Subject: Washing robot for solar panels

Hello,

We hire out cleaning equipment to farms and small solar parks. Crews now wash panels with poles from the ground, which is slow and misses the upper rows. We want a tracked, radio-controlled robot that drives on the panels and washes them with brushes and purified water. We would take 50 a year and can pay about €15,000 each.

It should clean a strip at least 1 m wide, cover 400 m² an hour and wash in both directions without turning at the end of a row. There is no power on the rows, so it must run 7 hours on a charge. Our chargers are for 48 V packs.

Panels slope up to 45 %. Neighbours can stand 10 mm out of line, with gaps of up to 100 mm. The glass must not carry more than 10 kPa, averaged over the tread that touches it.

Water comes through a trailing hose at 3 bar. The hose ends in a quick coupling whose plug has a G1/4 thread. The hose can pull with 100 N, and it must not be driven over. Please use no more than 1 litre per square metre.

Two people put the robot on the row. It may come apart for that, but no single lift may exceed 50 kg. It travels between the wheel arches of our vans, so it can be at most 1.35 m wide.

It works wet all day, so we need IP65. It needs an emergency stop to ISO 13850 on the machine, and it must also stop if the radio link is lost. Our depots have hand tools and no machine shop, and they must be able to change a worn brush themselves.

Kind regards,
Hire fleet manager

# The design

**What the slope and the hose ask for**

I budget 74 kg without the battery and 9 kg for the battery, so I size for 83 kg, or 814 N. A 45 % slope is 24.2°. Weight pulls back with 814 × 0.41 = 334 N and the hose adds 100 N, which makes 434 N. The tread then needs a grip of 434 / (814 × 0.912) = 0.58 on wet glass.

The hardest knock comes when one end of a brush hood meets an obstacle. With a grip of 0.6 the robot can push with about 490 N. At 575 mm from the centre line that twists the head mount with 280 N m. The tracks would skid round before that builds up, so I use it as the limit.

**A brush at each end**

One brush could wash both ways, but on the way back the tracks would run on dirty glass ahead of it. Two brushes keep one ahead of the tracks in either direction. Each is 1,100 mm long and 180 mm across. At 6.1 m/min a strip that wide gives 403 m² an hour.

A motor in line with the brush is the simplest drive, but it adds 185 mm outside the arm. The robot would be 1,333 mm wide before its cable has room to bend. I put the motor inside the arm and drive the brush through a 1:1 toothed belt, whose cover is 36 mm deep. A stainless counterweight of about 1.9 kg on the other arm balances the motor.

**Spreading the weight on glass**

Each track is a toothed polyurethane belt with 19 mm of foam and 20 rubber pads. Seven pads lie between the pulley centres. Their grooves leave about 88 cm² of tread each, so 14 pads give 814 N / 0.123 m² = 6.6 kPa.

A belt carried by its two pulleys alone would load the glass mainly at its ends. Three road wheels at 150 mm spacing press on the lower run between them. Wheels and pulleys are at least 150 mm apart, so a 100 mm gap takes the support from one wheel at most.

**Driving the tracks**

Each track has a 48 V, 200 W gearmotor with a spring-applied brake, rated at 20 N m with a 40 N m peak. At the belt's pitch radius of 84.9 mm, two give 471 N rated and 942 N peak. The 434 N case leaves only 37 N at the rating for rolling and brush drag, so steep work will draw on the peak.

When the drive pulley leads, both strands at the idler can carry one motor's peak of 471 N, so the idler takes 942 N. A belt tensioned for that loads the drive pulley about as much when the idler leads. On the gearbox's own 14 mm shaft, 85 mm from the belt's centre, that is 80 N m and almost 300 MPa. I give the pulley its own shaft in two 6004 bearings. Their housing reaches into the pulley, so the belt's centre is only 5 mm outboard of the outer bearing's middle. A jaw coupling rated at 60 N m joins shaft and gearbox.

The idler slides 25 mm in a slot. A key through the front wall turns its tension screw, and its clamp screw is reached from outboard, so the hull stays shut.

**Heads that float on the panels**

An actuator on each head could set the brush height, but it would need a sensor to follow the panels and would add cost. Here each head hangs on a pitch axis and its own weight presses it down. A screw stops it with the bristles 15 mm into the glass plane, so over a panel 10 mm lower they still press 5 mm. The head can rise 20° and roll 2.3° either way.

The roll pin takes the 280 N m. At its 19.4 mm relief that is 390 MPa, too much for plain 303 stainless, so it is hardened 420.

Each brush has a 180 W gearmotor rated at 5.8 N m, or 64 N at the bristle tips.

**Keeping the hose off the tracks**

A hose from the hull's end wall would fall under the tracks on every return pass. I lead it in through a boom that swivels on a hollow mast and holds the inlet 890 mm out and 501 mm up. It follows the hose without a motor. A boom long enough to clear the hood's corners would need over 1,030 mm, so on a diagonal pull the hose can touch a hood. That stays open: the boom must grow past that length, or the hoods need guards that the hose can't catch under.

Water runs down the mast, through a strainer and a solenoid valve, to both heads. Twenty nozzles of 0.2 l/min at 2 bar give 4.9 l/min at 3 bar, or 0.73 l/m².

**What fifty a year pays for**

The price rules out tooling for most pieces. Hull skins, hoods and boom plates are laser-cut 5052 sheet, folded where needed, so their shapes are flat facets. Side plates, arms and links are 6061, cut and milled from plate, which keeps the lifts light. Pulleys start as toothed bar and road wheels are turned. The belt covers are printed in nylon powder, because 100 a year would not repay a mould. There are two exceptions: 2,000 pads a year justify a simple two-plate rubber mould, and the head beam's profile, with its screw ports, needs an extrusion die.

Motors, belts, brush sleeves, bearings, valve and all electrics but the controller board are bought.

**Power, cables and stopping**

Washing takes 2 × 70 W for brushes, 2 × 25 W for tracks, 16 W for brakes and 20 W for the rest: 226 W. Nine tenths of a 48 V, 40 Ah pack last 7.6 hours.

Four drivers sit in a sealed box on the belly pan, which carries their heat away. Cables leave through glands, and each head has its own plug on the hull's end wall. The hull drains through nine holes, and every electric part in it is sealed by itself.

The stop button stands on a yellow pedestal. The radio receiver's stop contacts lie in series with it and open when the link is lost.

Downhill, a grip of 0.6 leaves only 11 N to brake 83 kg against slope and hose, so from the drives' full 40 m/min the robot would run on for over 1.5 m. The controller therefore holds the tracks to 8 m/min in every direction, from which it runs on for about 70 mm. The drivers are four-quadrant ones, which can brake the motors as well as drive them.

**Building it and taking it apart**

The wheels' bearing seats stay tight by fit only up to 65 °C, so the bearings are pressed in with retaining compound. Each side plate is built up with its drive and road wheels, then joined to the pan and end beams. Pulleys, hoses, deck, links and heads follow. The belts are walked on over the slackened idlers before the outer flanges go on.

A head comes off with one lock pin, its plug and its hose. The boom lifts off after its lock pin and water coupling. The battery needs a key for the cover's four screws, then two wing nuts and two plugs. For a brush change, the belt cover comes off, two end screws come out and, with the head raised, the roller drops out below. Two spring pins hold the worn sleeve on its core.

**Check against the brief**

- Strip 1 m: met, 1,100 mm.
- 400 m² an hour, both directions: met at 6.1 m/min without overlap. The 8 m/min that the controller allows would give 528 m², which leaves about a quarter of each hour for overlap and for changing rows.
- 7 hours: not shown yet, 7.6 estimated. The limit is 1,728 Wh / 7 h = 247 W, or 80 W a brush; brush power to be tested, and if it is higher the pack must grow.
- 48 V: the pack is, but it charges at 54.6 V and 8 A through a two-pole socket. Please tell us your chargers' voltage, current and plug, as their fit isn't shown.
- 45 % slope with 100 N: missed so far. It is within peak thrust; continuous climbing, wet grip and brake holding are to be tested. I assume a grip of only 0.6 against the 0.58 needed, and 19 N of weight resting on the bristles would use up that margin, so before release the robot needs a safety line to hold the hull if it slips. The line's eye on the hull and its anchor have to be worked out: the anchor must run along the row's upper edge with the robot, and keep the line taut and clear of brushes, tracks and boom.
- 10 kPa mean: met on panels in line, with 6.6 kPa, or 7.9 kPa over a 100 mm gap. Missed at a 10 mm step, where less tread touches and the mean can pass 10 kPa. Before release the foam must become softer or thicker to keep 814 N / 10 kPa = 0.081 m² of tread down. Its grade and thickness have to be worked out and tested, as it must also carry the tracks' thrust.
- Steps of 10 mm: the bristles keep 5 mm of contact while the tracks stand on one panel. As the robot tips over the edge, one brush can rise 725 × 10 / 311 = 23 mm and briefly leave the glass by 8 mm, so that spot depends on the other brush. The depth screws must let the heads down by more than those 8 mm, the roll stops must then allow less than 2.3° to keep the arms and belt covers off the glass, and the brushes' drag has to be worked out for it, then tested.
- Gaps of 100 mm: met by wheel spacing, at least 150 mm.
- Hose: G1/4 met. About 13 MPa at the mast's journal under a level 100 N. Pulling down, 100 N × 890 mm = 89 N m gives about 91 MPa at the root of the mast's M24 thread. 316 yields at about 205 MPa, but the nut's preload has to be worked out and added.
- Hose not driven over: missed with a slack hose. The boom takes in no slack, so before release a spring reel must be added at the supply end to draw it in. Its pull and the hose's drag together must stay within 100 N at the boom. As the reel must also pull harder than the hose drags, the drag has to stay under 50 N. The reel's pull and the longest run have to be worked out from your hose and rows, then tested.
- 1 l/m²: met at washing speed, 0.73.
- 50 kg lift: about 43 kg without heads, boom and battery; to be weighed.
- 1.35 m wide: met, 1,184 mm over the belt covers and end screws.
- IP65: the bought electrics are rated for it; the whole robot is to be tested.
- ISO 13850 and loss of link: provided for; the stop circuit must be shown to reach at least PL c, then tested.
- Brush change with hand tools: met.
- €15,000: not costed; quotes must be gathered before release. Sheet parts, little tooling and heads without actuators serve it.

One more need is missed. Nothing senses the edge of a row, so the operator must watch it. That isn't enough: before release the robot needs sensors ahead of both ends of each track that stop it short of an edge on wet glass, yet let it cross a 100 mm gap. It has to be worked out which kind sees wet glass through the spray, and where it can sit beside the heads and still leave room for the 70 mm of run-on.

The model still has the 19 mm foam in its present grade, the 15 mm brush depth, the 2.3° roll stops and the short boom without hood guards, and it lacks the safety line with its eye and anchor, the spring reel and the edge sensors.

design.py (build123d, millimetres) builds the pieces and their assembly, and ends with product, the parts list, where each made piece names the folder of its shop programs. Its other words: bodies: what moves as one, the first standing still; joins: how the copies of a body hold; joints: a tree, each at 0 in the pose drawn; stops: copies that meet at the end of a range; couples: gears, screws, belts and cables; rolls: how it runs on the floor; cables: drawn only; order: each copy with the way it comes from, and how far; show: about six seconds of the product at work; along: threaded on before the wire is fixed; carries: the load of its use; yearly: how many are made in a year; spec: the ratings, loads, sizes and flows of such a product; drives: what moves each axis. Part 1 of 4:

FILE: design.py
"""Tracked solar panel washing robot: two padded tracks, two hooded brush heads and a swivelling hose boom.

x runs along the travel (front head at -x), y across (left side at -y), z up; the origin is on the glass under the mast.
"""

import math
from collections import defaultdict
from functools import cache

from build123d import *


PITCH = {3: 0.5, 4: 0.7, 5: 0.8, 6: 1.0, 8: 1.25, 10: 1.5, 12: 1.75, 16: 2.0}  # ISO 261, coarse
CLEAR = {3: 3.4, 4: 4.5, 5: 5.5, 6: 6.6, 8: 9.0, 10: 11.0}  # ISO 273, medium
G18, G18_PITCH = 9.73, 0.907  # ISO 228 G1/8
G14, G14_PITCH = 13.16, 1.337  # ISO 228 G1/4
FINE = 1.5  # pitch of glands, panel parts and the mast nut
SKIN, SHEET, PLATE = 1.2, 1.5, 3.0
EDGE_BREAK = 0.3  # on cut edges that a hand meets
CLINCH_HOLE = 5.4  # for a self-clinching nut M4
LEAD_IN, SEAT_TIGHT, SHAFT_TIGHT = 0.5, 0.012, 0.01  # standing bearing seats are M7, turning shafts k6
WHEEL_TIGHT, SEAT_FREE = 0.025, 0.02  # a wheel's seats are P7, for C3 bearings, and stay tight up to 65 C; a seat that a ring slides in is G7
DOWEL_TIGHT, DOWEL_FREE = 0.02, 0.03  # an m6 dowel is pressed into a hole reamed this much under, and slips into one this much over
BEARING = {"6003": (17, 35, 10, 22.8), "6004": (20, 42, 12, 27), "6005": (25, 47, 12, 32)}  # ISO 15: bore, outside, width; inner ring
BEARING_GRAMS = {"6003": (10, 29), "6004": (19, 50), "6005": (23, 57)}  # inner ring, and the rest
RACE_W, RACE_DEPTH = 4, 1

# Tracks: ISO 5296 belt, pitch H, 5 inch wide, with a K13 guide that runs in a V-groove of every wheel
TOOTH_PITCH, BELT_TEETH, PULLEY_TEETH, PAD_TEETH = 12.7, 140, 42, 7
BELT_W, BELT_BACK, PITCH_LINE = 127, 2.0, 0.69
TOOTH_H, TOOTH_ROOT, TOOTH_TIP = 2.3, 6.1, 4.4
GROOVE_H, GROOVE_MOUTH, GROOVE_FLOOR = 2.6, 6.8, 4.9
GUIDE_H, GUIDE_ROOT, GUIDE_TIP = 6.5, 13, 7.5
GUIDE_SLOPE = (GUIDE_ROOT - GUIDE_TIP) / 2 / (GUIDE_H + 0.5)
PITCH_R = PULLEY_TEETH * TOOTH_PITCH / (2 * math.pi)
PULLEY_R = PITCH_R - PITCH_LINE
AXLE_X = (BELT_TEETH - PULLEY_TEETH) * TOOTH_PITCH / 4
BACKING_R, PAD_T, PAD_L, PAD_PHASES = 105, 6, 84, {"left": 61.5, "right": 7.5}
PAD_GROOVE_W, PAD_GROOVE_H = 2.5, 2
AXLE_Z, TRACK_Y = BACKING_R + PAD_T, 335
PULLEY_W, PULLEY_BORE, PULLEY_WAIST, PULLEY_MOUTH = 132, 158, 150, 144
PULLEY_GAP_D, PULLEY_GAP_W = 154.5, 8.2  # the groove's floor: the guide has 0.5 a side, the belt's edge 2.5 to the flange
PULLEY_Y = TRACK_Y - PULLEY_W / 2
FLANGE_D, FLANGE_PCD = 178, 155
DRIVE_WEB, HUB_PCD, HUB_SPIGOT = (102, 108), 60, 32
IDLER_HUB, IDLER_HUB_D, IDLER_WEB, IDLER_HOLE, IDLER_PCD = (38, 88), 52, 82, 32, 94
ROAD_D, ROAD_W, ROAD_XS, ROAD_HUB, ROAD_GAP_D, ROAD_GAP_W = 106, 100, (-150, 0, 150), (36, 64), 45, 10
ROAD_HOLLOW_D, ROAD_HOLLOW = 100, 41.5  # in the inner drum
ROAD_Y = TRACK_Y - ROAD_W / 2
PULLEY_GAP, ROAD_GAP = (((width - gap) / 2, (width + gap) / 2) for width, gap in ((PULLEY_W, PULLEY_GAP_W), (ROAD_W, ROAD_GAP_W)))
ROAD_Z = AXLE_Z - PULLEY_R + TOOTH_H + ROAD_D / 2
TENSION_TRAVEL, TENSION_X, TENSION_SCREWS = (-5, 20), -366, (-16, 16)  # pushed back, the idler lets the guide over the pulleys
ROAD_FLATS = 22  # the axles are of hexagon bar, for a spanner
CARRIER, CARRIER_NOSE, TENSION_BLOCK, TENSION_KEY_HOLE = (58, 35, 16), 40, (16, 46, 16), 8
GEARBOX_D, GEARBOX_PCD, GEARBOX_SPIGOT, GEARBOX_SHAFT = 62, 78, 50, 14
DRIVE_BEARINGS, DRIVE_SEAL, HOUSING_L, HUB_AT = (47, 66), 79, 86, 88  # from the side plate's outer face
GEARBOX_FLANGE, GEARBOX_FLANGE_T, GEARBOX_SHAFT_L, SPIGOT_L = 70, 8, 35, 3
DRIVE_COLLAR, DRIVE_PILOT, ADAPTER_L, COUPLING_ROOM = 44, 62, 30, 58  # housing and adapter are centred in one hole of the side plate
COUPLING_D, COUPLING_HUB, COUPLING_GAP, COUPLING_SHANK, JAW_ANGLE = 55, 30, 18, (46, 22), 22.5  # jaw coupling, size 24
CLAMP_SLIT, CLAMP_L, CLAMP_SCREW, CLAMP_ACCESS = 1.5, 16, (-15.5, 7, 8), 11  # the hubs' clamps
SPIDER_BORE, SPIDER_W, SPIDER_FLOAT = 27, 14, 0.5

# Hull
HULL_X, HULL_Y, SIDE_T, DECK_Z, FLOOR_Z, BOW = 388, 258, 8, 170, 52, 44
SIDE_TOP, INNER_Y, PAN_R = DECK_Z - PLATE, HULL_Y - SIDE_T, 3
HULL_LINE = [(HULL_X, SIDE_TOP), (HULL_X, FLOOR_Z + BOW), (HULL_X - BOW, FLOOR_Z), (BOW - HULL_X, FLOOR_Z), (-HULL_X, FLOOR_Z + BOW), (-HULL_X, SIDE_TOP)]  # belly
SIDE_POCKETS, SIDE_POCKET_H, SIDE_POCKET_DEPTH = ((-262, -172), (-128, -32), (32, 128), (172, 262)), 92, 5.5
PAN_SCREW_XS, PAN_SCREW_Z = (-300, *ROAD_XS, 300), 130
DRAINS, DRAIN_D = [(x, y) for x in (-326, 0, 326) for y in (-238, 0, 238)], 10  # one is lowest on any slope
END_BEAM_W, END_BEAM_T = 50, 10
END_BEAM_X, END_BEAM_Z, END_BEAM_SCREWS = HULL_X - END_BEAM_W / 2, SIDE_TOP - END_BEAM_T, (-15, 15)
DECK_SCREW_Y, DECK_EDGE_XS = 207, (150, 275)
DECK_OPENINGS, DECK_OPENING_W = ((-322, -50), (48, 322)), 360
MAST_BEAM_W, MAST_BEAM_T, MAST_BEAM_SCREW_X = 80, 20, 25
MAST_BEAM_POCKETS, MAST_BEAM_WALL, MAST_BEAM_ROOF = ((25, 145), (151, 244)), 7, 3
ANTENNA_Y, CHARGE_Y, KEY_SWITCH_Y = 178, 75, 214  # charging socket and key switch
STOP_BUTTON_Y, PEDESTAL_D, PEDESTAL_H, PEDESTAL_PCD = 130, 42, 40, 32  # in the mouth of the gap between the covers, 120 from the track
GROMMET_HOLE, GROMMET_BORE, GROMMET_RIM, GROMMET_LIP = 12, 6, 14.5, 3  # for the stop button's cable
HANDLE_X, HANDLE_Y, HANDLE_SPAN = 185, 222, 132
BULKHEAD_Y, SOCKET_Y, OUTLET_Z = -110, 200, 128
POTTED_BACK = 24  # sockets and switches are sealed from behind too, and reach this far behind their wall
COVER_IN, COVER_OUT, COVER_Y, COVER_LIP, COVER_TAB = 35, 326, 205, 16, (48, 92)
FRONT_COVER, REAR_COVER = (44, 262, 140, 117), (57, 220, 132, 127)  # the top: inner x, outer x, half width, height
COVER_SCREWS = [(COVER_OUT + 7, y) for y in (-40, 40)] + [(sum(COVER_TAB) / 2, s * (COVER_Y + 8)) for s in (-1, 1)]

# Battery, control box and water valve
BATTERY, BATTERY_X, BATTERY_HANDLE_X = (170, 260, 160), -190, 50
BATTERY_PLUGS, BATTERY_PLUG_Z = {"Battery plug": -90, "Charge plug": CHARGE_Y}, 142
TRAY_T, TRAY_L, TRAY_H, TRAY_PLAY = 1.5, 400, 25, 1
TRAY_SCREWS, TRAY_WINDOW, TRAY_WINDOW_Y = [(x, y) for x in (-60, 60) for y in (-180, 180)], (130, 100), 60
BATTERY_BAR, ROD_Y, ROD_L, CUSHION, CUSHION_Y, CUSHION_SQUEEZED = (30, 304, 5), 140, 190, (30, 60, 5), 85, 3.5
BOX, BOX_X, BOX_WALL, BOX_LID = (200, 300, 130), 155, 1.5, 20
BOX_POSTS = [(x, y) for x in (-91, 91) for y in (-141, 141)]
BOX_LUG, BOX_VENT_Y = (18, 260), 45
BOX_SCREWS = [(s * (BOX[0] + BOX_LUG[0]) / 2, y) for s in (-1, 1) for y in (-90, 0, 90)]
PANEL, PANEL_T, PANEL_WINDOW = (160, 270), 6, (88, 56)
PANEL_STUDS, PANEL_STUD_L = [(x, s * y) for x, y in ((-70, 127), (-34, 81), (72, 81)) for s in (-1, 1)], 15
GLAND_Z, BOX_SIDE, BOX_FRONT = 90, BOX[1] / 2, -BOX[0] / 2
GLANDS = {"antenna": (-63, BOX_SIDE), "key": (-35, BOX_SIDE), "front brush": (-4, BOX_SIDE), "rear brush": (25, BOX_SIDE), "right track": (55, BOX_SIDE),
          "battery": (-60, -BOX_SIDE), "valve": (-32, -BOX_SIDE), "left track": (55, -BOX_SIDE), "stop": (BOX_FRONT, STOP_BUTTON_Y)}
GLAND_THREADS = {name: 12 if name in ("antenna", "key", "stop", "valve") else 16 for name in GLANDS}  # M12 seals on 3 to 6.5, M16 on 4.5 to 10
DRIVER, DRIVER_X, DRIVER_YS = (90, 28, 45), 20, {"left track": -100, "front brush": -62, "rear brush": 62, "right track": 100}
FUSE_BLOCK, CONTACTOR, RECEIVER = (70, 30, 35), (44, 34, 48), (44, 34, 32)
DEVICE_X, CONTACTOR_Y, RECEIVER_Y, DEVICE_EAR = -60, -85, 85, 6
BOARD, BOARD_X, BOARD_SPACER = (110, 80, 1.6), 22, 8
BOARD_HOLES = [(x, y) for x in (-51, 51) for y in (-36, 36)]
BOARD_PLUGS = {"contactor": (-49.5, -24), "supply": (-49.5, -11), "key": (-49.5, 4), "receiver": (-49.5, 21), "valve": (-32, -34), "stop": (-33, 34),
               "front brush": (-12, -34), "rear brush": (-12, 34), "left track": (18, -34), "right track": (18, 34), "radio stop": (-3.5, 7)}
VALVE_Y, VALVE_L, VALVE_PORT_Z, VALVE_SCREWS, STRAINER_L = -160, 50, 17, [(-13, 0), (13, 0)], 55

# Heads. In an arm, u runs from the brush axis toward the motor and the pivot, and v up, square to it.
BRUSH_D, BRUSH_L, BRUSH_X, BRUSH_ROWS = 180, 1100, 725, 36
BRUSH_Z, ARM_TILT, MOTOR_U, PIVOT_U = BRUSH_D / 2, 17, 255, 373
PIVOT_X = BRUSH_X - PIVOT_U * math.cos(math.radians(ARM_TILT))
PIVOT_Z = BRUSH_Z + PIVOT_U * math.sin(math.radians(ARM_TILT))
CORE_D, CORE_WALL, PLUG_L, CORE_PIN, COIL_D, COIL_SLOT = 40, 1.5, 40, 30, 60, 18  # brush core
PLUG_FACE, DOG_W, DOG_H, JOURNAL_BORE, BRUSH_FLOAT = 4, 14, 3.5, 8.2, 1
ARM_Y, ARM_T, ARM_R, ARM_NOSE_R, ARM_BELLY = 555, 15, 48, 38, [(146, -56), (215, -44)]
ARM_SHOULDER_U, ARM_EDGE_SCREWS = 195, (12, 158)
RETAINER_SCREWS = [(0, -30), (0, 30)]  # their washers keep the driven end's bearing in
ARM_POCKETS, ARM_POCKET_DEPTH = [(78, 94, 80), (167, 60, 34)], 12  # u, length, width
MOTOR_SLOT, MOTOR_SLIDE, MOTOR_PCD, MOTOR_L = 26, 6, 52, 185
MOTOR_SPIGOT, MOTOR_RECESS = 40, SPIGOT_L + 0.5  # the face of a 62 mm planetary gearhead
MOTOR_ADAPTER, MOTOR_OUTLET_V = (66, -98, -82), -39  # square flange between motor and gearhead: side, from, to
WEIGHT_D, WEIGHT_L, WEIGHT_TRIM = 66, 76, (22, 66)
BRUSH_PULLEY_TEETH, BRUSH_BELT_PITCH, BRUSH_BELT_W, BRUSH_PULLEY_L = 30, 5, 15, 26  # HTD 5M
BRUSH_BELT_Z, MOTOR_HUB_Z, MOTOR_SHOULDER, MOTOR_SHAFT_L, MOTOR_KEY = 8.5, 6, (17, 9), 39, (30, 16)
BRUSH_PULLEY_R = BRUSH_PULLEY_TEETH * BRUSH_BELT_PITCH / (2 * math.pi) - 0.57
GUARD_H, GUARD_WALL, GUARD_SCREWS = 36, 2, [(u, s * v) for u, v in ((-20, 33), (128, 36), (216, 33)) for s in (-1, 1)]
BEAM_U, BEAM, BEAM_WALL, BEAM_PORTS = 162, (60, 80), 1.6, [(20, 30), (-20, -30)]
BEAM_BACK, BEAM_RIB = 2, (4.4, 10)  # the wall under the roll housing, and the rib for the inner flap's screws
BEAM_IN, BEAM_OUT = BEAM_U + BEAM[0] / 2, BEAM_U - BEAM[0] / 2
LINK_T, LINK_HALF, LINK_NOSE_W, LINK_L, LINK_FILLET, LINK_ROUND = 30, 70, 60, 128, 20, 12
LINK_POCKET_X, LINK_POCKET = 27, (38, 44, 25)  # from below
LINK_SLOT, LINK_STOP_X, LINK_STOP_Y = (44, 14, 6), 60, 13
PITCH_PIN, PITCH_SOCKET = (12, 50), 25  # half of the shoulder stands in an H7 socket of the link, which takes its bending
LOCK_PIN_D, LOCK_PIN_AT, LOCK_PIN_HEAD, LOCK_BUTTON, LANYARD_X = 6, (108, -11.5), 20, (14, 9), 73
ROLL_STUB, ROLL_SHANK_L, ROLL_PIN_PLAY, ROLL_RELIEF = (24, 44), 90, 0.04, (19.4, 2)  # the stub slides into the link's nose
PITCH_RANGE, LIMIT_SCREW_L, DEPTH_SCREW_L = (-2.4, 20), 65, 35  # on the depth screw the bristles are pressed in by 15
DEPTH_FOOT_D, DEPTH_FOOT_H = 16, 4  # the depth screw's swivel foot, and its height to the ball's centre
ROLL_PIN, ROLL_BUSH_D, ROLL_SPIGOT = 20, 23, (32, 35.3)
ROLL_DOWEL, ROLL_DOWEL_Y, ROLL_DOWEL_IN, ROLL_PLAY = (8, 30), 22, 20, 0.9  # they stop the roll before an arm or belt cover meets the glass
ROLL_RANGE = math.degrees(2 * math.asin(ROLL_PLAY / 2 / ROLL_DOWEL_Y))
ROLL_FLANGE, ROLL_BOSS, ROLL_L = (130, 80, 12), (60, 36), 51.3
NUT_PLATE, NUT_PLATE_V, KEEPER_Y = (160, 58, 8), -7, 73
ROLL_SCREWS = [(y, NUT_PLATE_V + v) for y in (-50, 50) for v in (-21, 21)]
KEEPER_SCREWS = [(-KEEPER_Y, NUT_PLATE_V), (KEEPER_Y, NUT_PLATE_V)]
FOOT, FOOT_Y, FOOT_LUG, FOOT_SCREW_YS = (44, 85, 10), LINK_HALF + 1.4, (30, 23), (115, 144)
FOOT_DOWEL, FOOT_DOWEL_YS, FOOT_DOWEL_DEPTH = (6, 18), (82, 130), 6.5
STOP_BAR, STOP_BAR_X, STOP_BAR_STEP, STOP_BAR_SLOT, STOP_BAR_SCREWS = (108, 50, 20), 340, (52, 6), (79, 38, 8), (12, 36)
HOOD_Y, HOOD_R = 575, 2
HOOD_CORNERS = [(132, -18), (132, 48), (67, 125), (-80, 130), (-152, 152)]  # from the brush axis
HOOD_LIP, LIP_SCREW_V, LIP_SCREW_YS = (43, 22), 30, (-300, -82, 82, 300)  # the inner lip lies along the beam, from v to v
LIP_SLEEVE = (4.3, 8, 15)  # between lip and beam
HOOD_SCREW_Y, HOOD_SCREWS = 566, (52, 52, 73, 23)  # along each of the four outer facets
HOOD_END_NOTCH, HOOD_MID_NOTCH = (30, 46), (136, 50)
CHEEK_TAB, CHEEK_GAP, CHEEK_LOW, CHEEK_FOOT, CHEEK_SCREW_Y = 18, 6, -12, (3, 168), 563
CHEEK_ACCESS = 14  # gaps in the tabs under the hood, for the driver
FLAP_T, FLAP_L, FLAP_GAP, FLAP_SCREW_YS = 1.5, 1090, 2, (-530, -338, -112, 112, 338, 530)
FRONT_STRIP, FRONT_STRIP_Z = (20, 10, 1.2), -10
STRIP_SLEEVE, SLEEVE_HOLE = (4.3, 8, 10), 8.5  # carries the screw's force, and lets the strip squeeze the flap by a fifth
INNER_STRIP, INNER_STRIP_V = (15, 2), -6
RAIL_T, RAIL_AT, RAIL_W, RAIL_TAB, NOZZLE_H = 2, 41, 22, (24, 30), 18
FRONT_NOZZLE_YS, INNER_NOZZLE_YS = [228 * k for k in range(-2, 3)], [205 * k for k in range(-2, 3)]
RAIL_SCREW_YS = FRONT_NOZZLE_YS[1::2]  # from below, under two nozzles
NOZZLE_STRIP, NOZZLE_STRIP_AT, NOZZLE_STRIP_SCREW_Y = (30, 914), 21, 446
SPRAY_TUBE, SPRAY_BORE, TEE_ARM, TEE_STOP, TEE_NECK, SOCKET_L = 10, 7, 25, 10, 17, 20
FEED_Y, ARCH_ANGLES, ARCH_R, TAP_L, TAP_PLUG = 114, (32, 28), 180, 62, 34

# Boom; heights are above the glass
BOOM_HALF, BOOM_TIP_X, BOOM_TUBE, BOOM_BORE = 19, -848, 12, 8
BOOM_LINE = [(BOOM_TIP_X, 480), (-522, 458), (-30, 310), (24, 306), (24, 404), (-22, 404), (-30, 417), (-448, 540), (BOOM_TIP_X, 522)]
BOOM_WINDOWS = [[(-630, 480), (-574, 478), (-602, 512)], [(-580, 515), (-542, 473), (-506, 520)], [(-520, 478), (-490, 468), (-418, 514), (-482, 520)],
                [(-470, 461), (-346, 424), (-400, 512)], [(-373, 502), (-330, 424), (-256, 467)], [(-310, 406), (-196, 376), (-238, 461)],
                [(-212, 453), (-172, 367), (-102, 421)], [(-156, 364), (-42, 332), (-86, 413)]]
BOOM_SPACERS = [(-602, 523), (-544, 468), (-390, 513), (-333, 410), (-230, 466), (-174, 363)]
TIP_BLOCK, TIP_Z, TIP_SCREWS = (42, 42), 501, [(13, -12.5), (13, 12.5)]
ROOT_W, ROOT_Z, ROOT_H, ROOT_NECK, ROOT_SCREWS = 46, 308, 96, (35, 15), [(x, z) for x in (-16.5, 16.5) for z in (9, 82)]
NECK_BOSS, NECK_BOSS_R = 20, 3  # the neck is square behind the mast, with a flat for the linch pin's head and one for its balls
MAST_Z, MAST_D, MAST_TOP, MAST_SPIGOT, MAST_BORE = DECK_Z + MAST_BEAM_T, 36, 422, (24, 38), 11.8
MAST_JOURNAL, MAST_FILLET, THRUST_WASHER = 25, 2.5, (30, 38, 1.5)
BOOM_BUSH_D, BOOM_BUSH_L, BOOM_BUSH_IN, ROOT_BORE = 28, 20, 2, 26
LINCH_D, LINCH_GRIP, LINCH_Z, LINCH_GROOVE, LINCH_GROOVE_W = 5, ROOT_NECK[0], 413, 21.5, 6
LINCH_X, ELBOW_Z = (LINCH_GROOVE + LINCH_D) / 2 + 0.1, 442
BOOM_TUBE_LINE = [(-12, ELBOW_Z), (-70, ELBOW_Z), (-290, 423), (-585, TIP_Z), (BOOM_TIP_X + TIP_BLOCK[0] + 8, TIP_Z)]


# Features that many pieces share

ON, UNDER = (Align.CENTER, Align.CENTER, Align.MIN), (Align.CENTER, Align.CENTER, Align.MAX)
X, Y, Z = Vector(1, 0, 0), Vector(0, 1, 0), Vector(0, 0, 1)
MIDDLE = [(0, 0)]


def face_at(origin, normal, x_dir=None):
    normal = Vector(normal)
    return Plane(origin, x_dir=x_dir or (Y if abs(normal.X) > 0.99 else X), z_dir=normal)


def ring_of(count, pcd, start=0):
    return [(pcd / 2 * math.cos(a), pcd / 2 * math.sin(a)) for a in (math.radians(start + 360 * k / count) for k in range(count))]


def flipped(spots):
    return [(x, -y) for x, y in spots]


def half_section(outside, inside=None, start=0, edge=0.5):
    """Corners (r, z) of a round piece from its steps (diameter, up to z), outside and inside; every edge that stands out is chamfered."""
    def steps(rows):
        return [p for (d, z), z0 in zip(rows, [start, *(z for _, z in rows)]) for p in (Vector(d / 2, z0), Vector(d / 2, z))]
    corners, out = steps(outside) + steps(inside or [(0, outside[-1][1])])[::-1], []
    for a, b, c in zip(corners[-1:] + corners, corners, corners[1:] + corners[:1]):
        size = min(edge, 0.3 * (b - a).length, 0.3 * (c - b).length)
        out += [b + (a - b).normalized() * size, b + (c - b).normalized() * size] if b.X and size and (b - a).cross(c - b).Z > 0 else [b]
    return [(round(p.X, 3), round(p.Y, 3)) for p in out]


def outline(points, plane=Plane.XY, radius=0):
    with BuildSketch(plane) as sketch:
        with BuildLine():
            Polyline(*points, close=True)
        make_face()
        if radius:
            fillet(sketch.vertices(), radius)
    return sketch.sketch


def rounded_rectangles(plane, spots, length, width, radius):
    with BuildSketch(plane) as sketch:
        with Locations(*spots):
            RectangleRounded(length, width, radius)
    return sketch.sketch


def slots(plane, spots, length, width, rotation=0):
    with BuildSketch(plane) as sketch:
        with Locations(*spots):
            SlotOverall(length, width, rotation=rotation)
    return sketch.sketch


def turn(section):
    revolve(outline(section, Plane.XZ), Axis.Z)


def hexagon(flats, z0, z1, mode=Mode.ADD):
    extrude(outline(ring_of(6, flats / math.cos(math.pi / 6)), Plane.XY.offset(z0)), z1 - z0, dir=Z, mode=mode)


def post(plane, spots, d, height):
    with Locations(*[plane.location * Pos(*spot) for spot in spots]):
        Cylinder(d / 2, height, align=ON)


def drill(plane, spots, d, depth):
    with Locations(*[plane.location * Pos(*spot) for spot in spots]):
        Cylinder(d / 2, depth, align=UNDER, mode=Mode.SUBTRACT)


def tap(plane, spots, d, depth, pitch=None):
    """A blind thread, with the tap drill's hole three pitches deeper."""
    pitch = pitch or PITCH[d]
    drill(plane, spots, d, depth)
    drill(plane, spots, round(d - pitch + 0.001, 1), depth + 3 * pitch)


def seat(plane, d, depth):
    """A bore with its lead-in."""
    drill(plane, MIDDLE, d, depth)
    with Locations(plane):
        Cone(d / 2 - LEAD_IN, d / 2 + LEAD_IN, 2 * LEAD_IN, align=UNDER, mode=Mode.SUBTRACT)


def ream(plane, spots, d, depth):
    """A blind reamed hole, with the drill's hole beyond it."""
    drill(plane, spots, d, depth)
    drill(plane, spots, round(d - 0.3, 1), depth + 1.5)


def ring_groove(d, z0, z1, outside):
    with BuildSketch(Plane.XY.offset(z0)) as sketch:
        Circle(outside / 2)
        Circle(d / 2, mode=Mode.SUBTRACT)
    extrude(sketch.sketch, z1 - z0, mode=Mode.SUBTRACT)


def countersink(plane, spots, d, depth):
    """For an ISO 10642 head."""
    drill(plane, spots, CLEAR[d], depth)
    with Locations(*[plane.location * Pos(*spot) for spot in spots]):
        Cone(d / 2, 1.12 * d, 0.62 * d, align=UNDER, mode=Mode.SUBTRACT)


KEYS = {5: (3, 2.3), 6: (3.5, 2.8)}  # DIN 6885: width; depth in the shaft, depth in the hub


def keyseat(shaft_d, key, z, length):
    extrude(slots(face_at((shaft_d / 2 - KEYS[key][0], 0, z), X, Z), MIDDLE, length, key), key, mode=Mode.SUBTRACT)


def keyway(bore_d, key, z0, z1):
    with Locations((0, 0, z0)):
        Box(bore_d / 2 + KEYS[key][1], key, z1 - z0, align=(Align.MIN, Align.CENTER, Align.MIN), mode=Mode.SUBTRACT)


def left_of(points, distance):
    """The line that runs at this distance on the left of the given one."""
    points = [Vector(p) for p in points]
    normals = [Z.cross(b - a).normalized() for a, b in zip(points, points[1:])]
    return [p + (m + n) * (distance / (1 + m.dot(n))) for p, m, n in zip(points, normals[:1] + normals, normals + normals[-1:])]


def folded_section(points, thickness, radius):
    """The section in XZ of a sheet that lies on the left of the line, with its bend radii."""
    near, far = [Vector(p) for p in points], left_of(points, thickness)
    with BuildSketch(Plane.XZ) as sketch:
        with BuildLine():
            Polyline(*near, *far[::-1], close=True)
        make_face()
        for k in range(1, len(near) - 1):
            turns_left = (near[k] - near[k - 1]).cross(near[k + 1] - near[k]).Z > 0
            for corner, outer in ((near[k], turns_left), (far[k], not turns_left)):
                fillet(sketch.vertices().sort_by_distance(corner)[0], radius + thickness * outer)
    return sketch.sketch


def leaf(plane, points, thickness):
    extrude(outline(points, plane), thickness, dir=plane.z_dir)


def bend(plane, x0, x1, angle, thickness, radius):
    """A bend along the plane's x axis, from a sheet that lies on the plane and ends there; gives the plane of the next leaf."""
    way = 1 if angle > 0 else -1
    axis = Axis(plane.origin + plane.z_dir * (radius + thickness if angle > 0 else -radius), plane.x_dir * way)
    edge = Plane(plane.origin, x_dir=plane.x_dir, z_dir=-plane.y_dir)
    revolve(outline([(x0, 0), (x1, 0), (x1, thickness), (x0, thickness)], edge), axis, abs(angle))
    origin = axis.position + (plane.origin - axis.position).rotate(Axis((0, 0, 0), axis.direction), abs(angle))
    return Plane(origin, x_dir=plane.x_dir, z_dir=plane.z_dir.rotate(Axis((0, 0, 0), axis.direction), abs(angle)))


def flange(plane, x0, x1, angle, length, thickness, radius):
    plane = bend(plane, x0, x1, angle, thickness, radius)
    leaf(plane, [(x0, 0), (x1, 0), (x1, length), (x0, length)], thickness)


def brush_edges(sheet, size, over=30):
    """The cut edges of a folded sheet are brushed to this size. Only those over this length are drawn so"""
    normals = defaultdict(list)
    for face in sheet.faces():
        for edge in face.edges():
            normals[edge].append(face.normal_at(edge @ 0.5))
    if size:
        chamfer([edge for edge, ways in normals.items() if edge.length > over and ways[0].dot(ways[-1]) < 0.5], size)


def mirrored(shape):
    with BuildPart() as piece:
        mirror(shape, about=Plane.XY)
    return piece.part


def round_piece(section):
    with BuildPart() as piece:
        turn(section)
    return piece.part


# Hull

DECK_SCREWS = [(END_BEAM_X + dx, y) for dx in END_BEAM_SCREWS for y in (-DECK_SCREW_Y, DECK_SCREW_Y)]
FOOT_SCREWS = [(PIVOT_X, s * y) for s in (-1, 1) for y in FOOT_SCREW_YS]
FOOT_DOWELS = [(PIVOT_X, s * y) for s in (-1, 1) for y in FOOT_DOWEL_YS]
EDGE_Y = HULL_Y - SIDE_T / 2
DECK_EDGE_SCREWS = [(s * x, y) for s in (-1, 1) for x in DECK_EDGE_XS for y in (-EDGE_Y, EDGE_Y)]
MAST_BEAM_SCREWS = [(x, y) for x in (-MAST_BEAM_SCREW_X, MAST_BEAM_SCREW_X) for y in (-EDGE_Y, EDGE_Y)]
HANDLES = [(x, y) for x in (-HANDLE_X, HANDLE_X) for y in (-HANDLE_Y, HANDLE_Y)]
HANDLE_SCREWS = [(x + s * HANDLE_SPAN / 2, y) for x, y in HANDLES for s in (-1, 1)]
PAN_SCREWS = [(x, y) for x in PAN_SCREW_XS for y in (-EDGE_Y, EDGE_Y)]
RODS = [(0, -ROD_Y), (0, ROD_Y)]
GEARBOX_SCREWS, PEDESTAL_SCREWS = ring_of(4, GEARBOX_PCD, 45), ring_of(2, PEDESTAL_PCD)


def both_ends(spots):
    return [(s * x, s * y) for s in (-1, 1) for x, y in spots]


def side_outline():
    return outline([(x, z - AXLE_Z) for x, z in HULL_LINE], radius=PAN_R)


def side_pockets():
    return [rounded_rectangles(Plane.XY.offset(-SIDE_T), [((x0 + x1) / 2, -1.5)], x1 - x0, SIDE_POCKET_H, 10) for x0, x1 in SIDE_POCKETS]


def idler_slot():
    tight, slack = TENSION_TRAVEL
    return slots(Plane.XY, [((tight + slack) / 2 - AXLE_X, 0)], 16.2 + slack - tight, 16.2)


@cache
def make_side_plate_left():
    """Outer face at z = 0, y up from the pulleys' axes."""
    with BuildPart() as plate:
        extrude(side_outline(), SIDE_T, dir=-Z)
        for pocket in side_pockets():
            extrude(pocket, SIDE_POCKET_DEPTH, mode=Mode.SUBTRACT)
        extrude(idler_slot(), -SIDE_T, mode=Mode.SUBTRACT)
        seat(face_at((AXLE_X, 0, -SIDE_T), -Z), DRIVE_PILOT, SIDE_T)
        drill(Plane.XY, [(AXLE_X + x, y) for x, y in GEARBOX_SCREWS], CLEAR[6], SIDE_T)
        drill(Plane.XY, [(x, ROAD_Z - AXLE_Z) for x in ROAD_XS], 12.2, SIDE_T)
        drill(Plane.XY, [(TENSION_X, y) for y in TENSION_SCREWS], 5, SIDE_T)
        drill(Plane.XY, [(s * END_BEAM_X + dx, END_BEAM_Z + END_BEAM_T / 2 - AXLE_Z) for s in (-1, 1) for dx in END_BEAM_SCREWS], CLEAR[5], SIDE_T)
        tap(face_at((0, SIDE_TOP - AXLE_Z, -SIDE_T / 2), Y), [(s * x, 0) for s in (-1, 1) for x in (MAST_BEAM_SCREW_X, *DECK_EDGE_XS)], 4, 14)
        tap(face_at((0, FLOOR_Z - AXLE_Z, -SIDE_T / 2), -Y), [(x, 0) for x in PAN_SCREW_XS], 4, 11)
        for s in (-1, 1):
            tap(face_at((s * HULL_X, PAN_SCREW_Z - AXLE_Z, -SIDE_T / 2), X * s), MIDDLE, 4, 11)
    return plate.part


@cache
def make_side_plate_right():
    return mirrored(make_side_plate_left())


@cache
def make_end_beam():
    """Flat bar under each end of the deck"""
    with BuildPart() as beam:
        Box(END_BEAM_W, 2 * INNER_Y, END_BEAM_T, align=ON)
        top = face_at((-END_BEAM_X, 0, END_BEAM_T), Z)
        drill(top, DECK_SCREWS + FOOT_SCREWS, 6, END_BEAM_T)
        drill(top, FOOT_DOWELS, FOOT_DOWEL[0] - DOWEL_TIGHT, END_BEAM_T)
        drill(top, [(STOP_BAR_X + x, 0) for x in STOP_BAR_SCREWS], 8, END_BEAM_T)
        for s in (-1, 1):
            tap(face_at((0, s * INNER_Y, END_BEAM_T / 2), Y * s), [(x, 0) for x in END_BEAM_SCREWS], 5, 14)
    return beam.part


def stop_bar_slot():
    x, length, width = STOP_BAR_SLOT
    return slots(Plane.XY, [(x, -LINK_STOP_Y)], length, width)


@cache
def make_stop_bar():
    """The link's depth screw rests on it and its limit screw catches under it"""
    with BuildPart() as bar:
        Box(*STOP_BAR, align=(Align.MIN, Align.CENTER, Align.MAX))
        with Locations((STOP_BAR_STEP[0], 0, 0)):
            Box(*STOP_BAR[:2], STOP_BAR_STEP[1], align=(Align.MIN, Align.CENTER, Align.MAX), mode=Mode.SUBTRACT)
        drill(Plane.XY, [(x, 0) for x in STOP_BAR_SCREWS], CLEAR[8], STOP_BAR[2])
        extrude(stop_bar_slot(), -STOP_BAR[2], mode=Mode.SUBTRACT)
    return bar.part


@cache
def make_belly_pan(edge=EDGE_BREAK):
    """Floor at z = 0."""
    with BuildPart() as pan:
        extrude(folded_section([(x, z - FLOOR_Z) for x, z in HULL_LINE], SHEET, PAN_R), HULL_Y, both=True)
        drill(Plane.XY, PAN_SCREWS + [(x, VALVE_Y + y) for x, y in VALVE_SCREWS], CLEAR[4], SHEET)
        drill(Plane.XY, [(BATTERY_X + x, y) for x, y in TRAY_SCREWS] + [(BOX_X + x, y) for x, y in BOX_SCREWS], CLEAR[5], SHEET)
        drill(Plane.XY, [(BATTERY_X + x, y) for x, y in RODS], CLEAR[6], SHEET)
        drill(Plane.XY, DRAINS, DRAIN_D, SHEET)
        drill(face_at((-HULL_X, 0, AXLE_Z - FLOOR_Z), X), [(s * (INNER_Y - CARRIER[2] / 2), 0) for s in (-1, 1)], TENSION_KEY_HOLE, SHEET)
        for s in (-1, 1):
            wall = face_at((s * (HULL_X + SHEET), 0, -FLOOR_Z), X * s, Y)
            drill(wall, [(y, s * PAN_SCREW_Z) for y in (-EDGE_Y, EDGE_Y)], CLEAR[4], SHEET)
            drill(wall, [(BULKHEAD_Y, s * OUTLET_Z)], 16.5, SHEET)
            drill(wall, [(SOCKET_Y, s * OUTLET_Z)], 20.5, SHEET)
            notch = 2 * (END_BEAM_T + STOP_BAR[2] + 1)
            extrude(rounded_rectangles(wall, [(0, s * SIDE_TOP)], STOP_BAR[1] + 4, notch, 2), -SHEET, mode=Mode.SUBTRACT)
        brush_edges(pan, edge)
    return pan.part


@cache
def make_deck():
    with BuildPart() as deck:
        extrude(rounded_rectangles(Plane.XY, MIDDLE, 2 * (HULL_X + 2), 2 * (HULL_Y + 2), 4), -PLATE)
        for x0, x1 in DECK_OPENINGS:
            extrude(rounded_rectangles(Plane.XY, [((x0 + x1) / 2, 0)], x1 - x0, DECK_OPENING_W, 15), -PLATE, mode=Mode.SUBTRACT)
        drill(Plane.XY, both_ends(DECK_SCREWS + FOOT_SCREWS + FOOT_DOWELS) + HANDLE_SCREWS, CLEAR[6], PLATE)
        drill(Plane.XY, DECK_EDGE_SCREWS + MAST_BEAM_SCREWS, CLEAR[4], PLATE)
        drill(Plane.XY, both_ends(COVER_SCREWS), CLINCH_HOLE, PLATE)
        drill(Plane.XY, MIDDLE, MAST_SPIGOT[0] + 0.5, PLATE)
        drill(Plane.XY, [(0, y) for y in (CHARGE_Y, KEY_SWITCH_Y, ANTENNA_Y)], 28, PLATE)
        drill(Plane.XY, [(0, STOP_BUTTON_Y)], GROMMET_HOLE, PLATE)
    return deck.part


def mast_beam_pockets():
    return [rounded_rectangles(Plane.XY, [(0, s * (y0 + y1) / 2)], MAST_BEAM_W - 2 * MAST_BEAM_WALL, y1 - y0, 10) for s in (-1, 1) for y0, y1 in MAST_BEAM_POCKETS]


@cache
def make_mast_beam():
    with BuildPart() as beam:
        Box(MAST_BEAM_W, 2 * HULL_Y + 4, MAST_BEAM_T, align=ON)
        for pocket in mast_beam_pockets():
            extrude(pocket, MAST_BEAM_T - MAST_BEAM_ROOF, mode=Mode.SUBTRACT)
        top = Plane.XY.offset(MAST_BEAM_T)
        drill(top, MIDDLE, MAST_SPIGOT[0] + 0.1, MAST_BEAM_T)
        drill(top, MAST_BEAM_SCREWS + [(x, STOP_BUTTON_Y + y) for x, y in PEDESTAL_SCREWS], CLEAR[4], MAST_BEAM_T)
        drill(top, [(0, KEY_SWITCH_Y)], 22.5, MAST_BEAM_T)  # IEC 60947-5-1, 22 mm
        drill(top, [(0, CHARGE_Y)], 20.5, MAST_BEAM_T)
        drill(top, [(0, ANTENNA_Y)], 12.5, MAST_BEAM_T)
        drill(top, [(0, STOP_BUTTON_Y)], GROMMET_HOLE, MAST_BEAM_T)
    return beam.part


PEDESTAL, PEDESTAL_THREAD = half_section([(PEDESTAL_D, PEDESTAL_H)], edge=1), 16


@cache
def make_stop_pedestal():
    """The stop button's yellow ground (ISO 13850)"""
    with BuildPart() as pedestal:
        turn(PEDESTAL)
        drill(Plane.XY.offset(PEDESTAL_H), MIDDLE, 22 - FINE, PEDESTAL_H)
        drill(Plane.XY.offset(PEDESTAL_H), MIDDLE, 22, PEDESTAL_THREAD)
        tap(face_at((0, 0, 0), -Z), PEDESTAL_SCREWS, 4, 9)
    return pedestal.part


def cover(top_in, top_out, top_y, height, edge):
    """Four walls folded down from the top, with a lip and two tabs that lie on the deck.

    The corners are welded shut from inside and dressed; they are drawn without their beads
    """
    t, r = SKIN, SHEET
    base = [Vector(COVER_OUT, -COVER_Y, 0), Vector(COVER_OUT, COVER_Y, 0), Vector(COVER_IN, COVER_Y, 0), Vector(COVER_IN, -COVER_Y, 0)]
    top = [Vector(top_out, -top_y, height), Vector(top_out, top_y, height), Vector(top_in, top_y, height), Vector(top_in, -top_y, height)]
    ways = [X, Y, -X, -Y]
    slopes = [math.degrees(math.atan2(height, (base[k] - top[k]).dot(ways[k]))) for k in range(4)]
    setbacks = [r * math.tan(math.radians(a / 2)) for a in slopes]
    flat = [top[k] - ways[k] * setbacks[k] - ways[k - 1] * setbacks[k - 1] for k in range(4)]
    clear_z, clear_x = MAST_BEAM_T + 1.5, MAST_BEAM_W / 2 + 2

    def seam(k, z):
        return base[k % 4] + (top[k % 4] - base[k % 4]) * (z / height)

    with BuildPart() as shell:
        leaf(Plane.XY.offset(height), [(p.X, p.Y) for p in flat], t)
        for k, slope in enumerate(slopes):
            start, width = flat[(k + 1) % 4], (flat[(k + 1) % 4] - flat[k]).length
            wall = bend(face_at(start, Z, (flat[k] - start).normalized()), 0, width, -slope, t, r)
            foot_z = (r + t) * (1 - math.cos(math.radians(slope)))

            def side(corner, inward):
                """Down one seam; beside the mast beam it stops short."""
                inner = corner % 4 > 1
                points = [seam(corner, height - 5), seam(corner, clear_z if inner else foot_z)]
                if inner and k != 2:
                    points += [Vector(clear_x, p.Y, p.Z) for p in (points[1], seam(corner, foot_z))]
                return [(q.X + 0.2 * inward, q.Y) for q in map(wall.to_local_coords, points)]

            leaf(wall, [(0, 0), *side(k + 1, 1), *side(k, -1)[::-1], (width, 0)], t)
            if k != 2:
                low = Plane(wall.origin + wall.y_dir * wall.to_local_coords(seam(k, foot_z)).Y, x_dir=wall.x_dir, z_dir=wall.z_dir)
                ends = [Vector(0, s * (COVER_Y - 6), 0) for s in (-1, 1)] if k == 0 else [Vector(x, 0, 0) for x in COVER_TAB]
                flange(low, *sorted(low.to_local_coords(p).X for p in ends), slope, COVER_LIP - 2, t, r)
        drill(Plane.XY.offset(t), COVER_SCREWS, CLEAR[4], t)
        brush_edges(shell, edge)
    return shell.part


@cache
def make_front_cover(edge=EDGE_BREAK):
    return cover(*FRONT_COVER, edge)


@cache
def make_rear_cover(edge=EDGE_BREAK):
    return cover(*REAR_COVER, edge)


@cache
def make_battery_tray():
    x = BATTERY[0] / 2 + TRAY_PLAY + 2 * TRAY_T
    with BuildPart() as tray:
        extrude(folded_section([(-x, TRAY_H), (-x, 0), (x, 0), (x, TRAY_H)], TRAY_T, TRAY_T), TRAY_L / 2, both=True)
        extrude(rounded_rectangles(Plane.XY, [(0, -TRAY_WINDOW_Y), (0, TRAY_WINDOW_Y)], *TRAY_WINDOW, 10), TRAY_T, mode=Mode.SUBTRACT)
        drill(Plane.XY.offset(TRAY_T), TRAY_SCREWS, CLEAR[5], TRAY_T)
        drill(Plane.XY.offset(TRAY_T), RODS, CLEAR[6], TRAY_T)
    return tray.part


@cache
def make_battery_bar():
    """Presses two cushions onto the pack; wing nuts draw it down to the stop nuts of two rods"""
    with BuildPart() as bar:
        Box(*BATTERY_BAR, align=ON)
        drill(Plane.XY.offset(BATTERY_BAR[2]), RODS, 7.5, BATTERY_BAR[2])
    return bar.part


def ears(size):
    return [(s * (size[0] / 2 + DEVICE_EAR), 0) for s in (-1, 1)]


DEVICES = [("Motor driver", DRIVER, Pos(DRIVER_X, y)) for y in DRIVER_YS.values()] + [
    (name, size, Pos(DEVICE_X, y) * Rot(0, 0, 90)) for name, size, y in (("Fuse block", FUSE_BLOCK, 0), ("Contactor", CONTACTOR, CONTACTOR_Y), ("Receiver", RECEIVER, RECEIVER_Y))]
DEVICE_SCREWS = [tuple((place * Pos(*ear)).position)[:2] for _, size, place in DEVICES for ear in ears(size)]
BOARD_SCREWS = [(BOARD_X + x, y) for x, y in BOARD_HOLES]


@cache
def make_mounting_plate():
    """Carries the electrics. Nuts draw it onto the studs of the box's floor, with heat paste on both faces of the floor"""
    with BuildPart() as plate:
        extrude(rounded_rectangles(Plane.XY, MIDDLE, *PANEL, 5), -PANEL_T)
        extrude(rounded_rectangles(Plane.XY, [(BOARD_X, 0)], *PANEL_WINDOW, 8), -PANEL_T, mode=Mode.SUBTRACT)
        drill(Plane.XY, PANEL_STUDS, CLEAR[5], PANEL_T)
        drill(Plane.XY, DEVICE_SCREWS, 4, PANEL_T)
        drill(Plane.XY, BOARD_SCREWS, 3, PANEL_T)
    return plate.part


@cache
def make_controller_board():
    with BuildPart() as board:
        Box(*BOARD, align=ON)
        drill(Plane.XY.offset(BOARD[2]), BOARD_HOLES, 3.2, BOARD[2])
    return board.part


# Tracks. Round pieces lie along z, which points outboard.

def toothed_outline(teeth, radius, depth, mouth, floor):
    """A timing pulley's rim, with a tooth on the x axis."""
    groove = [(math.sqrt(radius ** 2 - mouth ** 2 / 4), -mouth / 2), (radius - depth, -floor / 2)]
    groove += flipped(groove[::-1])
    return [tuple(Vector(p).rotate(Axis.Z, 360 * (k + 0.5) / teeth))[:2] for k in range(teeth) for p in groove]


def vee(floor_d, floor, top_d):
    """Corners (r, z) of a groove whose flanks lean like those of the belt's guide."""
    flare = (top_d - floor_d) / 2 * GUIDE_SLOPE
    return [(top_d / 2, floor[0] - flare), (floor_d / 2, floor[0]), (floor_d / 2, floor[1]), (top_d / 2, floor[1] + flare)]


PULLEY_VEE, ROAD_VEE = vee(PULLEY_GAP_D, PULLEY_GAP, 2 * PULLEY_R + 2), vee(ROAD_D - 10, ROAD_GAP, ROAD_D + 2)
PULLEY_STEP = PULLEY_GAP[0] - 6
PULLEY_RIM = toothed_outline(PULLEY_TEETH, PULLEY_R, GROOVE_H, GROOVE_MOUTH, GROOVE_FLOOR)
FLANGE_SCREWS, HUB_SCREWS, IDLER_HOLES = ring_of(4, FLANGE_PCD, 45), ring_of(6, HUB_PCD, 30), ring_of(6, IDLER_PCD, 30)
HOUSING_BORE, IDLER_BORE, ROAD_BORE, ARM_BORE = (BEARING[number][1] + fit for number, fit in (("6004", -SEAT_TIGHT), ("6004", -WHEEL_TIGHT), ("6003", -WHEEL_TIGHT), ("6005", SEAT_FREE)))
PULLEY_BLANK = [(2 * PULLEY_R + 4, PULLEY_W)]
DRIVE_PULLEY = half_section(PULLEY_BLANK, [(PULLEY_BORE, PULLEY_STEP), (PULLEY_WAIST, DRIVE_WEB[0]), (HUB_SPIGOT, DRIVE_WEB[1]),
                                           (124, DRIVE_WEB[1] + 4), (PULLEY_MOUTH, PULLEY_W)])
IDLER_PULLEY = half_section(PULLEY_BLANK, [(PULLEY_BORE, IDLER_HUB[0]), (IDLER_BORE, IDLER_HUB[0] + 12), (37, IDLER_HUB[1] - 12), (IDLER_BORE, IDLER_HUB[1]),
                                           (130, IDLER_HUB[1] + 8), (PULLEY_MOUTH, PULLEY_W)])


def pulley_blank(section):
    extrude(outline(PULLEY_RIM), PULLEY_W, dir=Z)
    revolve(outline(section, Plane.XZ), Axis.Z, mode=Mode.INTERSECT)
    revolve(outline(PULLEY_VEE, Plane.XZ), Axis.Z, mode=Mode.SUBTRACT)
    tap(Plane.XY.offset(PULLEY_W), FLANGE_SCREWS, 3, 8)


@cache
def make_drive_pulley():
    with BuildPart() as pulley:
        pulley_blank(DRIVE_PULLEY)
        countersink(Plane.XY.offset(DRIVE_WEB[1]), HUB_SCREWS, 5, DRIVE_WEB[1] - DRIVE_WEB[0])
    return pulley.part


@cache
def make_idler_pulley():
    with BuildPart() as pulley:
        pulley_blank(IDLER_PULLEY)
        ring_groove(IDLER_HUB_D, 1, PULLEY_STEP, PULLEY_BORE)
        ring_groove(IDLER_HUB_D, 1, IDLER_WEB, PULLEY_WAIST)
        drill(Plane.XY.offset(IDLER_HUB[1]), IDLER_HOLES, IDLER_HOLE, IDLER_HUB[1] - IDLER_WEB)
    return pulley.part


@cache
def make_pulley_flange():
    with BuildPart() as ring:
        Cylinder(FLANGE_D / 2, PLATE, align=ON)
        drill(Plane.XY.offset(PLATE), MIDDLE, PULLEY_MOUTH, PLATE)
        countersink(Plane.XY.offset(PLATE), FLANGE_SCREWS, 3, PLATE)
    return ring.part


HUB_L = PULLEY_Y + DRIVE_WEB[1] - HULL_Y - HUB_AT
HUB_FLANGE = (HUB_L - 16, HUB_L - DRIVE_WEB[1] + DRIVE_WEB[0])
DRIVE_HUB = half_section([(36, HUB_FLANGE[0]), (74, HUB_FLANGE[1]), (HUB_SPIGOT - 0.05, HUB_L)], [(20, HUB_L)])
HOUSING_FLANGE = 10

DRIVE_HOUSING = half_section([(DRIVE_PILOT - 0.05, 0), (92, HOUSING_FLANGE), (COUPLING_ROOM + 5, DRIVE_COLLAR + 6), (52, HOUSING_L)],
                             [(COUPLING_ROOM, DRIVE_COLLAR + 1), (HOUSING_BORE, DRIVE_BEARINGS[0] + 12), (37, DRIVE_BEARINGS[1]), (HOUSING_BORE, HOUSING_L)], start=-4)
DRIVE_STUB, GEARBOX_Z = DRIVE_COLLAR - COUPLING_HUB, -SIDE_T - ADAPTER_L
GEARBOX_HUB = DRIVE_STUB - COUPLING_GAP - COUPLING_HUB - GEARBOX_Z  # from the gearbox's face to the back of its hub
CLAMP_FACE = face_at(CLAMP_SCREW, Y)
ACCESS_FACE = face_at((CLAMP_SCREW[0], GEARBOX_FLANGE / 2, GEARBOX_HUB + CLAMP_SCREW[2]), Y)
DRIVE_SHAFT_END = HUB_AT + HUB_L - 0.5
DRIVE_SHAFT = half_section([(GEARBOX_SHAFT - 0.03, DRIVE_COLLAR), (25, DRIVE_BEARINGS[0]), (20 + SHAFT_TIGHT, DRIVE_BEARINGS[1] + 12), (19.97, DRIVE_SHAFT_END)], start=DRIVE_STUB)
STUB_KEY, HUB_KEY = (DRIVE_STUB + COUPLING_HUB / 2, 25), (HUB_AT + HUB_L / 2, 22)
DRIVE_SPACER = half_section([(25, DRIVE_BEARINGS[1] - DRIVE_BEARINGS[0] - 12)], [(20.2, DRIVE_BEARINGS[1] - DRIVE_BEARINGS[0] - 12)], edge=0.3)
SEAL_SLEEVE = half_section([(25, HUB_AT - DRIVE_BEARINGS[1] - 12)], [(20.05, HUB_AT - DRIVE_BEARINGS[1] - 12)], edge=0.4)


@cache
def make_drive_hub():
    with BuildPart() as hub:
        turn(DRIVE_HUB)
        keyway(20, 6, 0, HUB_L)
        drill(Plane.XY.offset(HUB_FLANGE[1]), HUB_SCREWS, 5, HUB_FLANGE[1] - HUB_FLANGE[0])
    return hub.part


@cache
def make_drive_housing():
    with BuildPart() as housing:
        turn(DRIVE_HOUSING)
        drill(Plane.XY.offset(HOUSING_FLANGE), GEARBOX_SCREWS, 6, HOUSING_FLANGE)
    return housing.part


def gearbox_flange():
    return rounded_rectangles(Plane.XY, MIDDLE, GEARBOX_FLANGE, GEARBOX_FLANGE, 6)


@cache
def make_gearbox_adapter():
    """Stands on the gearbox's face and houses half of the coupling, whose clamp screw is reached through its wall."""
    with BuildPart() as adapter:
        extrude(gearbox_flange(), ADAPTER_L)
        turn(half_section([(DRIVE_PILOT - 0.05, ADAPTER_L + SPIGOT_L)], start=ADAPTER_L - 1, edge=LEAD_IN))
        drill(Plane.XY.offset(ADAPTER_L + SPIGOT_L), MIDDLE, COUPLING_ROOM, ADAPTER_L)
        seat(face_at((0, 0, 0), -Z), GEARBOX_SPIGOT, SPIGOT_L)
        drill(Plane.XY.offset(ADAPTER_L), GEARBOX_SCREWS, CLEAR[6], ADAPTER_L)
        drill(ACCESS_FACE, MIDDLE, CLAMP_ACCESS, GEARBOX_FLANGE / 2)
    return adapter.part


@cache
def make_drive_shaft():
    with BuildPart() as shaft:
        turn(DRIVE_SHAFT)
        keyseat(GEARBOX_SHAFT, 5, *STUB_KEY)
        keyseat(20, 6, *HUB_KEY)
        tap(Plane.XY.offset(DRIVE_SHAFT_END), MIDDLE, 8, 16)
    return shaft.part


@cache
def make_drive_spacer():
    return round_piece(DRIVE_SPACER)


@cache
def make_seal_sleeve():
    return round_piece(SEAL_SLEEVE)


# Stub axles stand on the side plate's outer face
IDLER_SEAT = [PULLEY_Y - HULL_Y + z for z in IDLER_HUB]
ROAD_SEAT = [ROAD_Y - HULL_Y + z for z in ROAD_HUB]
ROAD_STUD, STUD_PLAIN = -27, -6
IDLER_AXLE = half_section([(16, 0), (42, 10), (25, IDLER_SEAT[0]), (19.98, IDLER_SEAT[1] - 0.5)], start=1 - SIDE_T, edge=0.8)
ROAD_AXLE = half_section([(12, 0), (26, ROAD_SEAT[0] - 4), (21, ROAD_SEAT[0]), (16.98, ROAD_SEAT[1] - 0.5)], start=ROAD_STUD, edge=0.8)
IDLER_SPACER = half_section([(25, IDLER_HUB[1] - IDLER_HUB[0] - 24)], [(20.2, IDLER_HUB[1] - IDLER_HUB[0] - 24)], edge=0.3)
ROAD_SPACER = half_section([(22, ROAD_HUB[1] - ROAD_HUB[0] - 20)], [(17.2, ROAD_HUB[1] - ROAD_HUB[0] - 20)], edge=0.3)
ROAD_WHEEL = half_section([(ROAD_D, ROAD_W)], [(ROAD_D - 4, ROAD_HUB[0] - 1.5), (76, ROAD_HUB[0]), (ROAD_BORE, ROAD_HUB[0] + 10), (31, ROAD_HUB[1] - 10),
                                               (ROAD_BORE, ROAD_HUB[1]), (76, ROAD_HUB[1] + 1.5), (ROAD_D - 4, ROAD_W)])


@cache
def make_idler_axle():
    """One screw from outboard clamps the bearings, the axle and the side plate to the carrier."""
    with BuildPart() as axle:
        turn(IDLER_AXLE)
        drill(Plane.XY.offset(IDLER_SEAT[1]), MIDDLE, CLEAR[10], IDLER_SEAT[1] + SIDE_T)
    return axle.part


@cache
def make_road_axle():
    with BuildPart() as axle:
        turn(ROAD_AXLE)
        hexagon(ROAD_FLATS, ROAD_STUD, ROAD_SEAT[1], Mode.INTERSECT)
        tap(Plane.XY.offset(ROAD_SEAT[1] - 0.5), MIDDLE, 8, 16)
    return axle.part


@cache
def make_idler_spacer():
    return round_piece(IDLER_SPACER)


@cache
def make_road_spacer():
    return round_piece(ROAD_SPACER)


@cache
def make_road_wheel():
    """Two open drums on one hub."""
    with BuildPart() as wheel:
        turn(ROAD_WHEEL)
        ring_groove(ROAD_GAP_D, *ROAD_GAP, 2 * ROAD_D)
        revolve(outline(ROAD_VEE, Plane.XZ), Axis.Z, mode=Mode.SUBTRACT)
        ring_groove(ROAD_GAP_D, 1, ROAD_HOLLOW, ROAD_HOLLOW_D)
    return wheel.part


@cache
def make_axle_carrier():
    """The nut of the idler's axle. The tension screw draws it forward, turned by a key through the hull's front wall"""
    with BuildPart() as carrier:
        with Locations((-CARRIER_NOSE, 0, 0)):
            Box(*CARRIER, align=(Align.MIN, Align.CENTER, Align.MIN))
        drill(Plane.XY.offset(CARRIER[2]), MIDDLE, 10, CARRIER[2])
        tap(face_at((-CARRIER_NOSE, 0, CARRIER[2] / 2), -X), MIDDLE, 6, 28)
    return carrier.part


@cache
def make_tension_block():
    with BuildPart() as block:
        Box(*TENSION_BLOCK, align=ON)
        drill(Plane.XY.offset(TENSION_BLOCK[2]), [(0, y) for y in TENSION_SCREWS], CLEAR[5], TENSION_BLOCK[2])
        drill(face_at((TENSION_BLOCK[0] / 2, 0, CARRIER[2] / 2), X), MIDDLE, CLEAR[6], TENSION_BLOCK[0])
    return block.part


def on_belt(s, radius):
    """The point and the outward direction at a length s of the pitch line, from the middle of the upper run toward +x."""
    half = BELT_TEETH * TOOTH_PITCH / 2
    laps, s = divmod(s + AXLE_X, half)
    angle = max(s - 2 * AXLE_X, 0) / PITCH_R
    out = Vector(math.sin(angle), math.cos(angle))
    way = -1 if laps % 2 else 1
    return (Vector(min(s - AXLE_X, AXLE_X), 0) + out * radius) * way, out * way


def pad_seat(side, k):
    """The two ends of the flat on which pad k is bonded. Round a pulley a pad bends with the belt; it is drawn flat there too"""
    middle, reach = PAD_PHASES[side] + k * PAD_TEETH * TOOTH_PITCH, PAD_L / 2
    for _ in range(6):
        ends = [on_belt(middle + s * reach, BACKING_R)[0] for s in (-1, 1)]
        reach *= PAD_L / (ends[1] - ends[0]).length
    return ends


PADS = range(BELT_TEETH // PAD_TEETH)


@cache
def make_pad():
    """Rubber tread, grooved into triangles that let the water out."""
    cell = (PAD_L / 2, BELT_W / 2)
    with BuildPart() as pad:
        Box(PAD_L, BELT_W, PAD_T, align=ON)
        with BuildSketch(Plane.XY.offset(PAD_T)):
            Rectangle(PAD_GROOVE_W, BELT_W)
            with Locations(*[(0, k * cell[1] / 2) for k in (-1, 0, 1)]):
                Rectangle(PAD_L, PAD_GROOVE_W)
            with Locations(*[(0, k * cell[1] / 2) for k in (-1, 1)]):
                for s in (-1, 1):
                    Rectangle(math.hypot(PAD_L, cell[1]) + 2, PAD_GROOVE_W, rotation=s * math.degrees(math.atan2(cell[1], PAD_L)))
        extrude(amount=-PAD_GROOVE_H, mode=Mode.SUBTRACT)
    return pad.part


# Head mounts

FOOT_H = PIVOT_Z - DECK_Z


def foot_lug():
    """Seen along the pivot, on the lug's inner face."""
    with BuildSketch(Plane.XZ) as sketch:
        Rectangle(FOOT[0], FOOT[2], align=(Align.CENTER, Align.MIN))
        Rectangle(FOOT_LUG[0], FOOT_H, align=(Align.CENTER, Align.MIN))
        with Locations((0, FOOT_H)):
            Circle(FOOT_LUG[0] / 2)
        fillet([v for v in sketch.vertices() if abs(v.Y - FOOT[2]) < 0.01 and abs(v.X) < FOOT[0] / 2 - 1], 5.5)
    return sketch.sketch


@cache
def make_pivot_foot():
    with BuildPart() as foot:
        Box(*FOOT, align=(Align.CENTER, Align.MIN, Align.MIN))
        extrude(foot_lug(), FOOT_LUG[1], dir=Y)
        seat(face_at((0, 0, FOOT_H), -Y), 14, FOOT_LUG[1])
        drill(Plane.XY.offset(FOOT[2]), [(0, y - FOOT_Y) for y in FOOT_SCREW_YS], CLEAR[6], FOOT[2])
        ream(face_at((0, 0, 0), -Z), [(0, FOOT_Y - y) for y in FOOT_DOWEL_YS], FOOT_DOWEL[0] + DOWEL_FREE, FOOT_DOWEL_DEPTH)
        for y in FOOT_DOWEL_YS:
            seat(face_at((0, y - FOOT_Y, 0), -Z), FOOT_DOWEL[0] + DOWEL_FREE, FOOT_DOWEL_DEPTH)
    return foot.part


def link_outline():
    r, w = LINK_T / 2, LINK_NOSE_W / 2
    half = [(-r, LINK_HALF), (r, LINK_HALF), (r, w), (LINK_L, w)]
    with BuildSketch() as sketch:
        with BuildLine():
            Polyline(*half, *flipped(half[::-1]), close=True)
        make_face()
        fillet([v for v in sketch.vertices() if abs(v.X - r) < 0.01 and abs(abs(v.Y) - w) < 0.01], LINK_FILLET)
    return sketch.sketch
